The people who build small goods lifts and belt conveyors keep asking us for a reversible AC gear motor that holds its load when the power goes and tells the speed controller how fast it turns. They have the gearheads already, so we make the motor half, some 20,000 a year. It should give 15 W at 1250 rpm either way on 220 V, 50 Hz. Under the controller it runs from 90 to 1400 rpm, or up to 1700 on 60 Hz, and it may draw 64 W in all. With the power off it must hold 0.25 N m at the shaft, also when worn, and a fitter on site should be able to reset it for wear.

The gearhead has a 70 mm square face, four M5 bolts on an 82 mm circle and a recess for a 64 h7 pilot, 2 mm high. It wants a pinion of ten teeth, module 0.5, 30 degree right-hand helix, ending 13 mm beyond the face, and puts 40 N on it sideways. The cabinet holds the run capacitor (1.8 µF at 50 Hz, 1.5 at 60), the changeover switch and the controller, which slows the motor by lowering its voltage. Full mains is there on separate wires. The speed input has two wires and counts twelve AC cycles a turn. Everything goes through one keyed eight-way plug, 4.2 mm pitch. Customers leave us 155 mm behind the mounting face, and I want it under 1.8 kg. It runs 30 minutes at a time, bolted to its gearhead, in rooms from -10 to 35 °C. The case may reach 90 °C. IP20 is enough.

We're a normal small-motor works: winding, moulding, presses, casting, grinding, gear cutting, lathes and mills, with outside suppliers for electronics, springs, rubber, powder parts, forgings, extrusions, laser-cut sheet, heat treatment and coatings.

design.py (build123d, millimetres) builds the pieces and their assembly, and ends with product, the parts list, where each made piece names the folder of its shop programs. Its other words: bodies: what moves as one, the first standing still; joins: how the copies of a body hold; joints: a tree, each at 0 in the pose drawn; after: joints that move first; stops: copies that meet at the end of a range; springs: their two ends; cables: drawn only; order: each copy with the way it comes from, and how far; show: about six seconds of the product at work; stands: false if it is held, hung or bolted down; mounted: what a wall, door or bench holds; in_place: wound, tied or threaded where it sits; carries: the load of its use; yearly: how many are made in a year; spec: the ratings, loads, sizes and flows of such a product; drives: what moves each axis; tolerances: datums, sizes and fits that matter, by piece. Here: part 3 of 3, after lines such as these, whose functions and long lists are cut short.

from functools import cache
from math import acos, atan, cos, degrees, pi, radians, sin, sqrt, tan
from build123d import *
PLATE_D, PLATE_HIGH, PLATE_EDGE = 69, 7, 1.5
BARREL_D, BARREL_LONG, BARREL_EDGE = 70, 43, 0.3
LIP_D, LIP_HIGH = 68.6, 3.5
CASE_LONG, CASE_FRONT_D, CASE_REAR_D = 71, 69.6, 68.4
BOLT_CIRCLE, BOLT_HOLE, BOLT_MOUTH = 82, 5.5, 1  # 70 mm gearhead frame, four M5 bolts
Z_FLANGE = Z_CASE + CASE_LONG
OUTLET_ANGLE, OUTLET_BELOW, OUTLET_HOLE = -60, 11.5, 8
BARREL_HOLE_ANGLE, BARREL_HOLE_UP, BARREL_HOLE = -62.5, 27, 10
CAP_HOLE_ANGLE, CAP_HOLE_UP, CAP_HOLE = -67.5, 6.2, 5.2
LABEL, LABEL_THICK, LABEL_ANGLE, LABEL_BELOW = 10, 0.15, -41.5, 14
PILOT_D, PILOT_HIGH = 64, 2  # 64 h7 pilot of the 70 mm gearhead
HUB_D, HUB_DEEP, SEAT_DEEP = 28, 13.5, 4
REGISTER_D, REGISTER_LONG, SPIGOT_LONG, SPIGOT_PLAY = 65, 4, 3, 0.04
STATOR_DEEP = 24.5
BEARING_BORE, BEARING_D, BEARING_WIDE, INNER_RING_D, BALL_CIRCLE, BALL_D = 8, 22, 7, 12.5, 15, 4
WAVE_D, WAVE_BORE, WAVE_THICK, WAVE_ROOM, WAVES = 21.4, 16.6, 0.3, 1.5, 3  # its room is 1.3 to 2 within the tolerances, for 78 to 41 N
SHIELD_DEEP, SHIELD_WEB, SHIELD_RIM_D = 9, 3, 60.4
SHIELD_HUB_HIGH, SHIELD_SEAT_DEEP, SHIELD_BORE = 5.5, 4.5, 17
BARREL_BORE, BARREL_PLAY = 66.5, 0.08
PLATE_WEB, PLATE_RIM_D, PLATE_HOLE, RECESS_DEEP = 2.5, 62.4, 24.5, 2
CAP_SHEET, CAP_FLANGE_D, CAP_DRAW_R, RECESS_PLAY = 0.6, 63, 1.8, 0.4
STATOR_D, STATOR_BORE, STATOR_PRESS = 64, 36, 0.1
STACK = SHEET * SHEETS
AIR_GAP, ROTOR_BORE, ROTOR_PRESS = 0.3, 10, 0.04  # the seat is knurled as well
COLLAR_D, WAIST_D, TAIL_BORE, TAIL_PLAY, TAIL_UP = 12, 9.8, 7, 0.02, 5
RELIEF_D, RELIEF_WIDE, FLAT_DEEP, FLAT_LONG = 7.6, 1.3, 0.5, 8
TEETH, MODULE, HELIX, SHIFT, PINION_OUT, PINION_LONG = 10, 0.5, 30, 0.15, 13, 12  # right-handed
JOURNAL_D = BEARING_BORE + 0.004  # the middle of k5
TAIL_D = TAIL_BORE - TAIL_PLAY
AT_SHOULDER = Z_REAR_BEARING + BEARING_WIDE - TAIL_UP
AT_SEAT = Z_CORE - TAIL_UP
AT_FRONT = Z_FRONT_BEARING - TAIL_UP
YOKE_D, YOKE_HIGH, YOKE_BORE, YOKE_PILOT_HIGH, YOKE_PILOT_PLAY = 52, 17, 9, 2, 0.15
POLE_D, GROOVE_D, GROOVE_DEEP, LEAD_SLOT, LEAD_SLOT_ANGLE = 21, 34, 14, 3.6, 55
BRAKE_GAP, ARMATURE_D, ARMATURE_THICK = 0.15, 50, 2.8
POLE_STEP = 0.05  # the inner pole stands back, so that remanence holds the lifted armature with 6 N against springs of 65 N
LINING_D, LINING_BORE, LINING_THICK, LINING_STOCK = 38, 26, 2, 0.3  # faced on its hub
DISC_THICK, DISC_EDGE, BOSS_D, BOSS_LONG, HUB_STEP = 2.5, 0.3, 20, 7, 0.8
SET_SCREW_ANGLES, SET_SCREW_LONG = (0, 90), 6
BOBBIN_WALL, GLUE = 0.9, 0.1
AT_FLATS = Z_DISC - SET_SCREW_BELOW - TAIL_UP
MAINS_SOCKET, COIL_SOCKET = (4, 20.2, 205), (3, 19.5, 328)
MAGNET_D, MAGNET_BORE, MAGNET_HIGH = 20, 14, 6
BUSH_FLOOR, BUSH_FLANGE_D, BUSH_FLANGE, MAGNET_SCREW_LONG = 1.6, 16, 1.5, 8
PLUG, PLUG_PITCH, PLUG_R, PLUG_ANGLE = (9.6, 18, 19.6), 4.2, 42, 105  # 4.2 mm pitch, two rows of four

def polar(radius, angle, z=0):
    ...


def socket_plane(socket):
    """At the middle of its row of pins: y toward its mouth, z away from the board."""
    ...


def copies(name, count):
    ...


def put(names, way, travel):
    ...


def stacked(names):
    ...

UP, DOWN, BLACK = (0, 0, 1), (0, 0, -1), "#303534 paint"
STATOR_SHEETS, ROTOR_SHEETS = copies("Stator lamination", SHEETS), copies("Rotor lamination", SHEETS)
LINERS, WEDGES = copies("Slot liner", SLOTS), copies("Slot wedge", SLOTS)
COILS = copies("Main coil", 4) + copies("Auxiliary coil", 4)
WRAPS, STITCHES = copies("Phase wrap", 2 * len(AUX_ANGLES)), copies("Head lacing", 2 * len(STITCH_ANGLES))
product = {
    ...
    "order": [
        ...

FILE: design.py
        put("Outlet grommet-1", polar(1, OUTLET_ANGLE), 10),
        # The coils are wound on forms and drawn in through the mouths of the slots
        {"group": "stator", "steps": [*stacked(STATOR_SHEETS), put(LINERS, UP, 40), {"put": COILS[:4], "in_place": "wound"}, {"put": COILS[4:], "in_place": "wound"},
                                      put(WEDGES, UP, 40), {"put": WRAPS, "in_place": "wound"}, put("Thermal protector-1", UP, 10),
                                      {"put": STITCHES + copies("Lead lacing", 2), "in_place": "tied"}]},
        put("@stator", DOWN, 70),  # two guide rods of the press, set in the cored holes, run in its notches and clock it
        put("Wave washer-1", DOWN, 80),
        {"group": "cast rotor", "steps": [*stacked(ROTOR_SHEETS), put("Rotor cage-1", UP, 45)]},  # it is cast through the stack, not slid in
        {"group": "shield", "steps": [{"put": ["Rear shield-1"]}, put(["Bearing outer ring-2", "Bearing inner ring-2"], UP, 15), put("Bore retaining ring-1", UP, 10)]},
        # Both bearings are pressed on by their inner rings, outside the case: the rear one through the shield's bore with the shaft's collar on the anvil, the front one with its tail there
        {"group": "rotor", "steps": [{"put": ["Pinion shaft-1"]}, put("@cast rotor", DOWN, 115), put("@shield", DOWN, 70), put("Shaft retaining ring-1", DOWN, 60),
                                     put(["Bearing outer ring-1", "Bearing inner ring-1"], UP, 30)]},
        put("@rotor", DOWN, 90),
        put(copies("Through screw", 4), DOWN, 75),
        {"group": "brake winding", "steps": [{"put": ["Brake bobbin-1"]}, {"put": ["Brake coil-1"], "in_place": "wound"}, {"put": ["Brake coil tape-1"], "in_place": "wound"}]},
        {"group": "brake magnet", "steps": [{"put": ["Brake yoke-1"]}, put(copies("Guide pin", 3), DOWN, 25), put("@brake winding", DOWN, 25),
                                            {"put": ["Brake coil potting-1"], "in_place": "poured"}]},
        put("@brake magnet", DOWN, 60),
        put(copies("Yoke screw, thread lock", 3), DOWN, 30),
        put(copies("Brake spring", 3), DOWN, 15),
        put("Brake armature-1", DOWN, 40),
        {"group": "brake disc", "steps": [{"put": ["Brake hub-1"]}, put("Brake lining-1", UP, 5)]},
        put("@brake disc", DOWN, 35),  # pushed on until the armature stops on the poles, then drawn back by the gap; each set screw holds some 700 N against the springs' 63
        *(put(f"Set screw, thread lock-{k + 1}", polar(1, a), 20) for k, a in enumerate(SET_SCREW_ANGLES)),
        put("Brake cover-1", DOWN, 55),
        {"group": "rectifier", "steps": [{"put": ["Rectifier board-1"]}, put(["Brake rectifier-1", "Mains socket-1", "Coil socket-1"], DOWN, 10)]},
        put("@rectifier", DOWN, 25),
        put(copies("Cover screw, thread lock", 2), DOWN, 40),
        put("Coil plug-1", socket_plane(COIL_SOCKET).y_dir, 7),
        put("Mains plug-1", socket_plane(MAINS_SOCKET).y_dir, 7),
        {"put": ["Mains lead tie-1"], "in_place": "tied"},
        {"group": "barrel", "steps": [{"put": ["Brake barrel-1"]}, put("Barrel grommet-1", polar(1, BARREL_HOLE_ANGLE), 10)]},
        put("@barrel", DOWN, 60),  # the orange leads are drawn out through the grommet as it goes on
        put("End plate-1", DOWN, 25),
        {"group": "sensor rotor", "steps": [{"put": ["Magnet bush-1"]}, put("Sensor magnet-1", DOWN, 10)]},
        put("@sensor rotor", DOWN, 10),
        put("Magnet screw, thread lock-1", DOWN, 12),
        {"group": "sensor winding", "steps": [{"put": ["Sensor bobbin-1"]}, {"put": ["Sensor coil-1"], "in_place": "wound"}, {"put": ["Sensor coil tape-1"], "in_place": "wound"}]},
        {"group": "sensor", "steps": [{"put": ["Sensor cap-1"]}, put("Claw plate-1", UP, 15), put("@sensor winding", UP, 15), put("Cap grommet-1", polar(1, CAP_HOLE_ANGLE), 10),
                                      put("Claw plate-2", UP, 15)]},
        put("@sensor", DOWN, 15),
        put(copies("Toothed washer", 3)[1:], DOWN, 15),  # they come captive on the tie screws
        put(copies("Tie screw", 2), DOWN, 55),
        put("Earth label-1", polar(1, LABEL_ANGLE), 10),
        put("Rating label-1", (1, 0, 0), 10),
        *({"put": [name], "in_place": "threaded"} for name in ("Sensor sleeve-1", "Flat sleeve-1", "Outlet sleeve-1", "Main sleeve-1")),
        {"put": ["Cable tie-1"], "in_place": "tied"},
        put("Plug-1", polar(1, PLUG_ANGLE), 15),
    ],
    "show": [
        {"move": {"brake": BRAKE_GAP}, "seconds": 0.4},
        {"move": {"shaft": 1080}, "seconds": 2.6},
        {"move": {"shaft": 0}, "seconds": 2.6},
        {"move": {"brake": 0}, "seconds": 0.4},
    ],

    # The lengths that set the wave washer's room add up to 0.18 each way, and the faces that bound the brake's gap to 0.09 across the lining.
    "tolerances": {
        "Case": {"general": "ISO 2768-mK", "datums": [[PILOT_D / 2 + 2, 0, 0], [PILOT_D / 2, 0, PILOT_HIGH / 3]],
                 "features": [{"at": [PILOT_D / 2, 0, PILOT_HIGH / 3], "size": "h7"},
                              {"at": [STATOR_D / 2, 0, -STATOR_DEEP - STACK / 2], "size": "JS7", "position": 0.05},  # stays tight when the case is hot
                              {"at": [REGISTER_D / 2, 0, REGISTER_LONG / 2 - CASE_LONG], "size": "H7", "position": 0.05},
                              {"at": [BEARING_D / 2, 0, -SEAT_DEEP - BEARING_WIDE / 2], "size": "H7", "position": 0.05, "ra": 1.6},
                              {"at": [WAVE_BORE / 2 + 1, 0, -SEAT_DEEP], "place": 0.05},
                              {"at": [REGISTER_D / 2 + 0.8, 0, -CASE_LONG], "place": 0.05}]},
        "Rear shield": {"general": "ISO 2768-mK", "datums": [[REGISTER_D / 2 + 0.7, 0, 0], [(REGISTER_D - SPIGOT_PLAY) / 2, 0, SPIGOT_LONG / 2]],
                        "features": [{"at": [(REGISTER_D - SPIGOT_PLAY) / 2, 0, SPIGOT_LONG / 2], "size": "h7"},
                                     {"at": [BEARING_D / 2, 0, BEARING_WIDE / 2 - SHIELD_SEAT_DEEP], "size": "H7", "position": 0.03, "ra": 1.6},
                                     {"at": [SHIELD_BORE / 2 + 1, 0, -SHIELD_SEAT_DEEP], "place": 0.03},
                                     {"at": [(BARREL_BORE - BARREL_PLAY) / 2, 0, -LIP_HIGH - 2], "size": "h8", "position": 0.08},
                                     {"at": [SHIELD_BORE / 2, 0, 2 - SHIELD_DEEP], "size": "H8", "position": 0.05},
                                     {"at": [GROOVE_D / 2, 0, -SHIELD_DEEP], "place": 0.025}]},
        "Brake barrel": {"general": "ISO 2768-mK", "datums": [[BARREL_D / 2 - 0.9, 0, BARREL_LONG], [BARREL_BORE / 2, 0, BARREL_LONG - 2]],
                         "features": [{"at": [BARREL_BORE / 2, 0, BARREL_LONG - 2], "size": "H9"}, {"at": [BARREL_D / 2 - 0.9, 0, 0], "place": 0.1}]},
        "End plate": {"general": "ISO 2768-mK", "datums": [[PLATE_D / 2 - 0.6, 0, 0], [(BARREL_BORE - BARREL_PLAY) / 2, 0, SPIGOT_LONG / 2]],
                      "features": [{"at": [(BARREL_BORE - BARREL_PLAY) / 2, 0, SPIGOT_LONG / 2], "size": "h8"},
                                   {"at": [(CAP_FLANGE_D + RECESS_PLAY) / 2, 0, RECESS_DEEP / 2 - PLATE_HIGH], "size": "H9", "position": 0.1}]},
        "Pinion shaft": {"general": "ISO 2768-mK", "datums": [[WAIST_D / 2 - 0.3, 0, AT_SHOULDER], [JOURNAL_D / 2, 0, AT_SHOULDER - BEARING_WIDE / 2]],
                         "features": [*({"at": [JOURNAL_D / 2, 0, at], "size": "js5", "ra": 0.4}  # about the size as drawn, which makes 8 k5
                                        for at in (AT_SHOULDER - BEARING_WIDE / 2, AT_FRONT + BEARING_WIDE / 2)),
                                      {"at": [TAIL_D / 2, 0, AT_FLATS + FLAT_LONG], "size": "js6", "position": 0.02},
                                      {"at": [(ROTOR_BORE + ROTOR_PRESS) / 2, 0, AT_SEAT + 3], "size": "js7", "position": 0.05},
                                      {"at": [COLLAR_D / 2 - 1, 0, AT_FRONT], "place": 0.05}]},
        "Brake yoke": {"general": "ISO 2768-mK", "datums": [[GROOVE_D / 2, 0, 0], [(SHIELD_BORE - YOKE_PILOT_PLAY) / 2, 0, YOKE_PILOT_HIGH / 2]],
                       "features": [{"at": [(SHIELD_BORE - YOKE_PILOT_PLAY) / 2, 0, YOKE_PILOT_HIGH / 2], "size": "js11"},
                                    {"at": [-YOKE_D / 2 + 1, 0, -YOKE_HIGH], "place": 0.01}, {"at": [POLE_D / 2 - 2, 0, POLE_STEP - YOKE_HIGH], "place": 0.01}]},
        "Brake armature": {"general": "ISO 2768-mK", "datums": [[-GROOVE_D / 2, 0, ARMATURE_THICK]], "features": [{"at": [-GROOVE_D / 2, 0, 0], "place": 0.01}]},
        "Brake hub": {"general": "ISO 2768-mK", "datums": [[LINING_D / 2 - 3, 0, 0], [-TAIL_BORE / 2, 0, -DISC_THICK]],
                      "features": [{"at": [-TAIL_BORE / 2, 0, -DISC_THICK], "size": "H7"}]},
        "Brake lining": {"general": "ISO 2768-mK", "datums": [[LINING_D / 2 - 3, 0, 0]], "features": [{"at": [LINING_D / 2 - 3, 0, LINING_THICK], "place": 0.02}]},
        "Magnet bush": {"general": "ISO 2768-mK", "datums": [[TAIL_BORE / 2 - 0.8, 0, BUSH_FLOOR], [TAIL_BORE / 2, 0, MAGNET_HIGH]],
                        "features": [{"at": [TAIL_BORE / 2, 0, MAGNET_HIGH], "size": "H7"}, {"at": [(MAGNET_BORE - GLUE) / 2, 0, MAGNET_HIGH / 2], "size": "h9", "position": 0.05}]},
    },
    "carries": [{"on": ["Pinion shaft-1"], "newtons": 40, "way": [1, 0, 0]}],
    "stands": False,
    "mounted": ["Case-1"],
    "spec": {
        "grams": 1500,
        "volts": 220, "watts": 64, "ip": 20, "rpm": 1700,
        "celsius": [-10, 90],  # the case reaches 90 C at the end of its 30-minute rating
        "mates": [["Case-1", f"PCD {BOLT_CIRCLE}"]],
        # The tooth force when the brake stops a load
        "loads": [{"on": "Pinion shaft-1", "newtons": 132, "way": [1, 0, 0], "at": [0, 0, Z_FLANGE + PINION_OUT - PINION_LONG / 2]}, {"joint": "shaft", "newton_metres": 0.35}],
    },
}
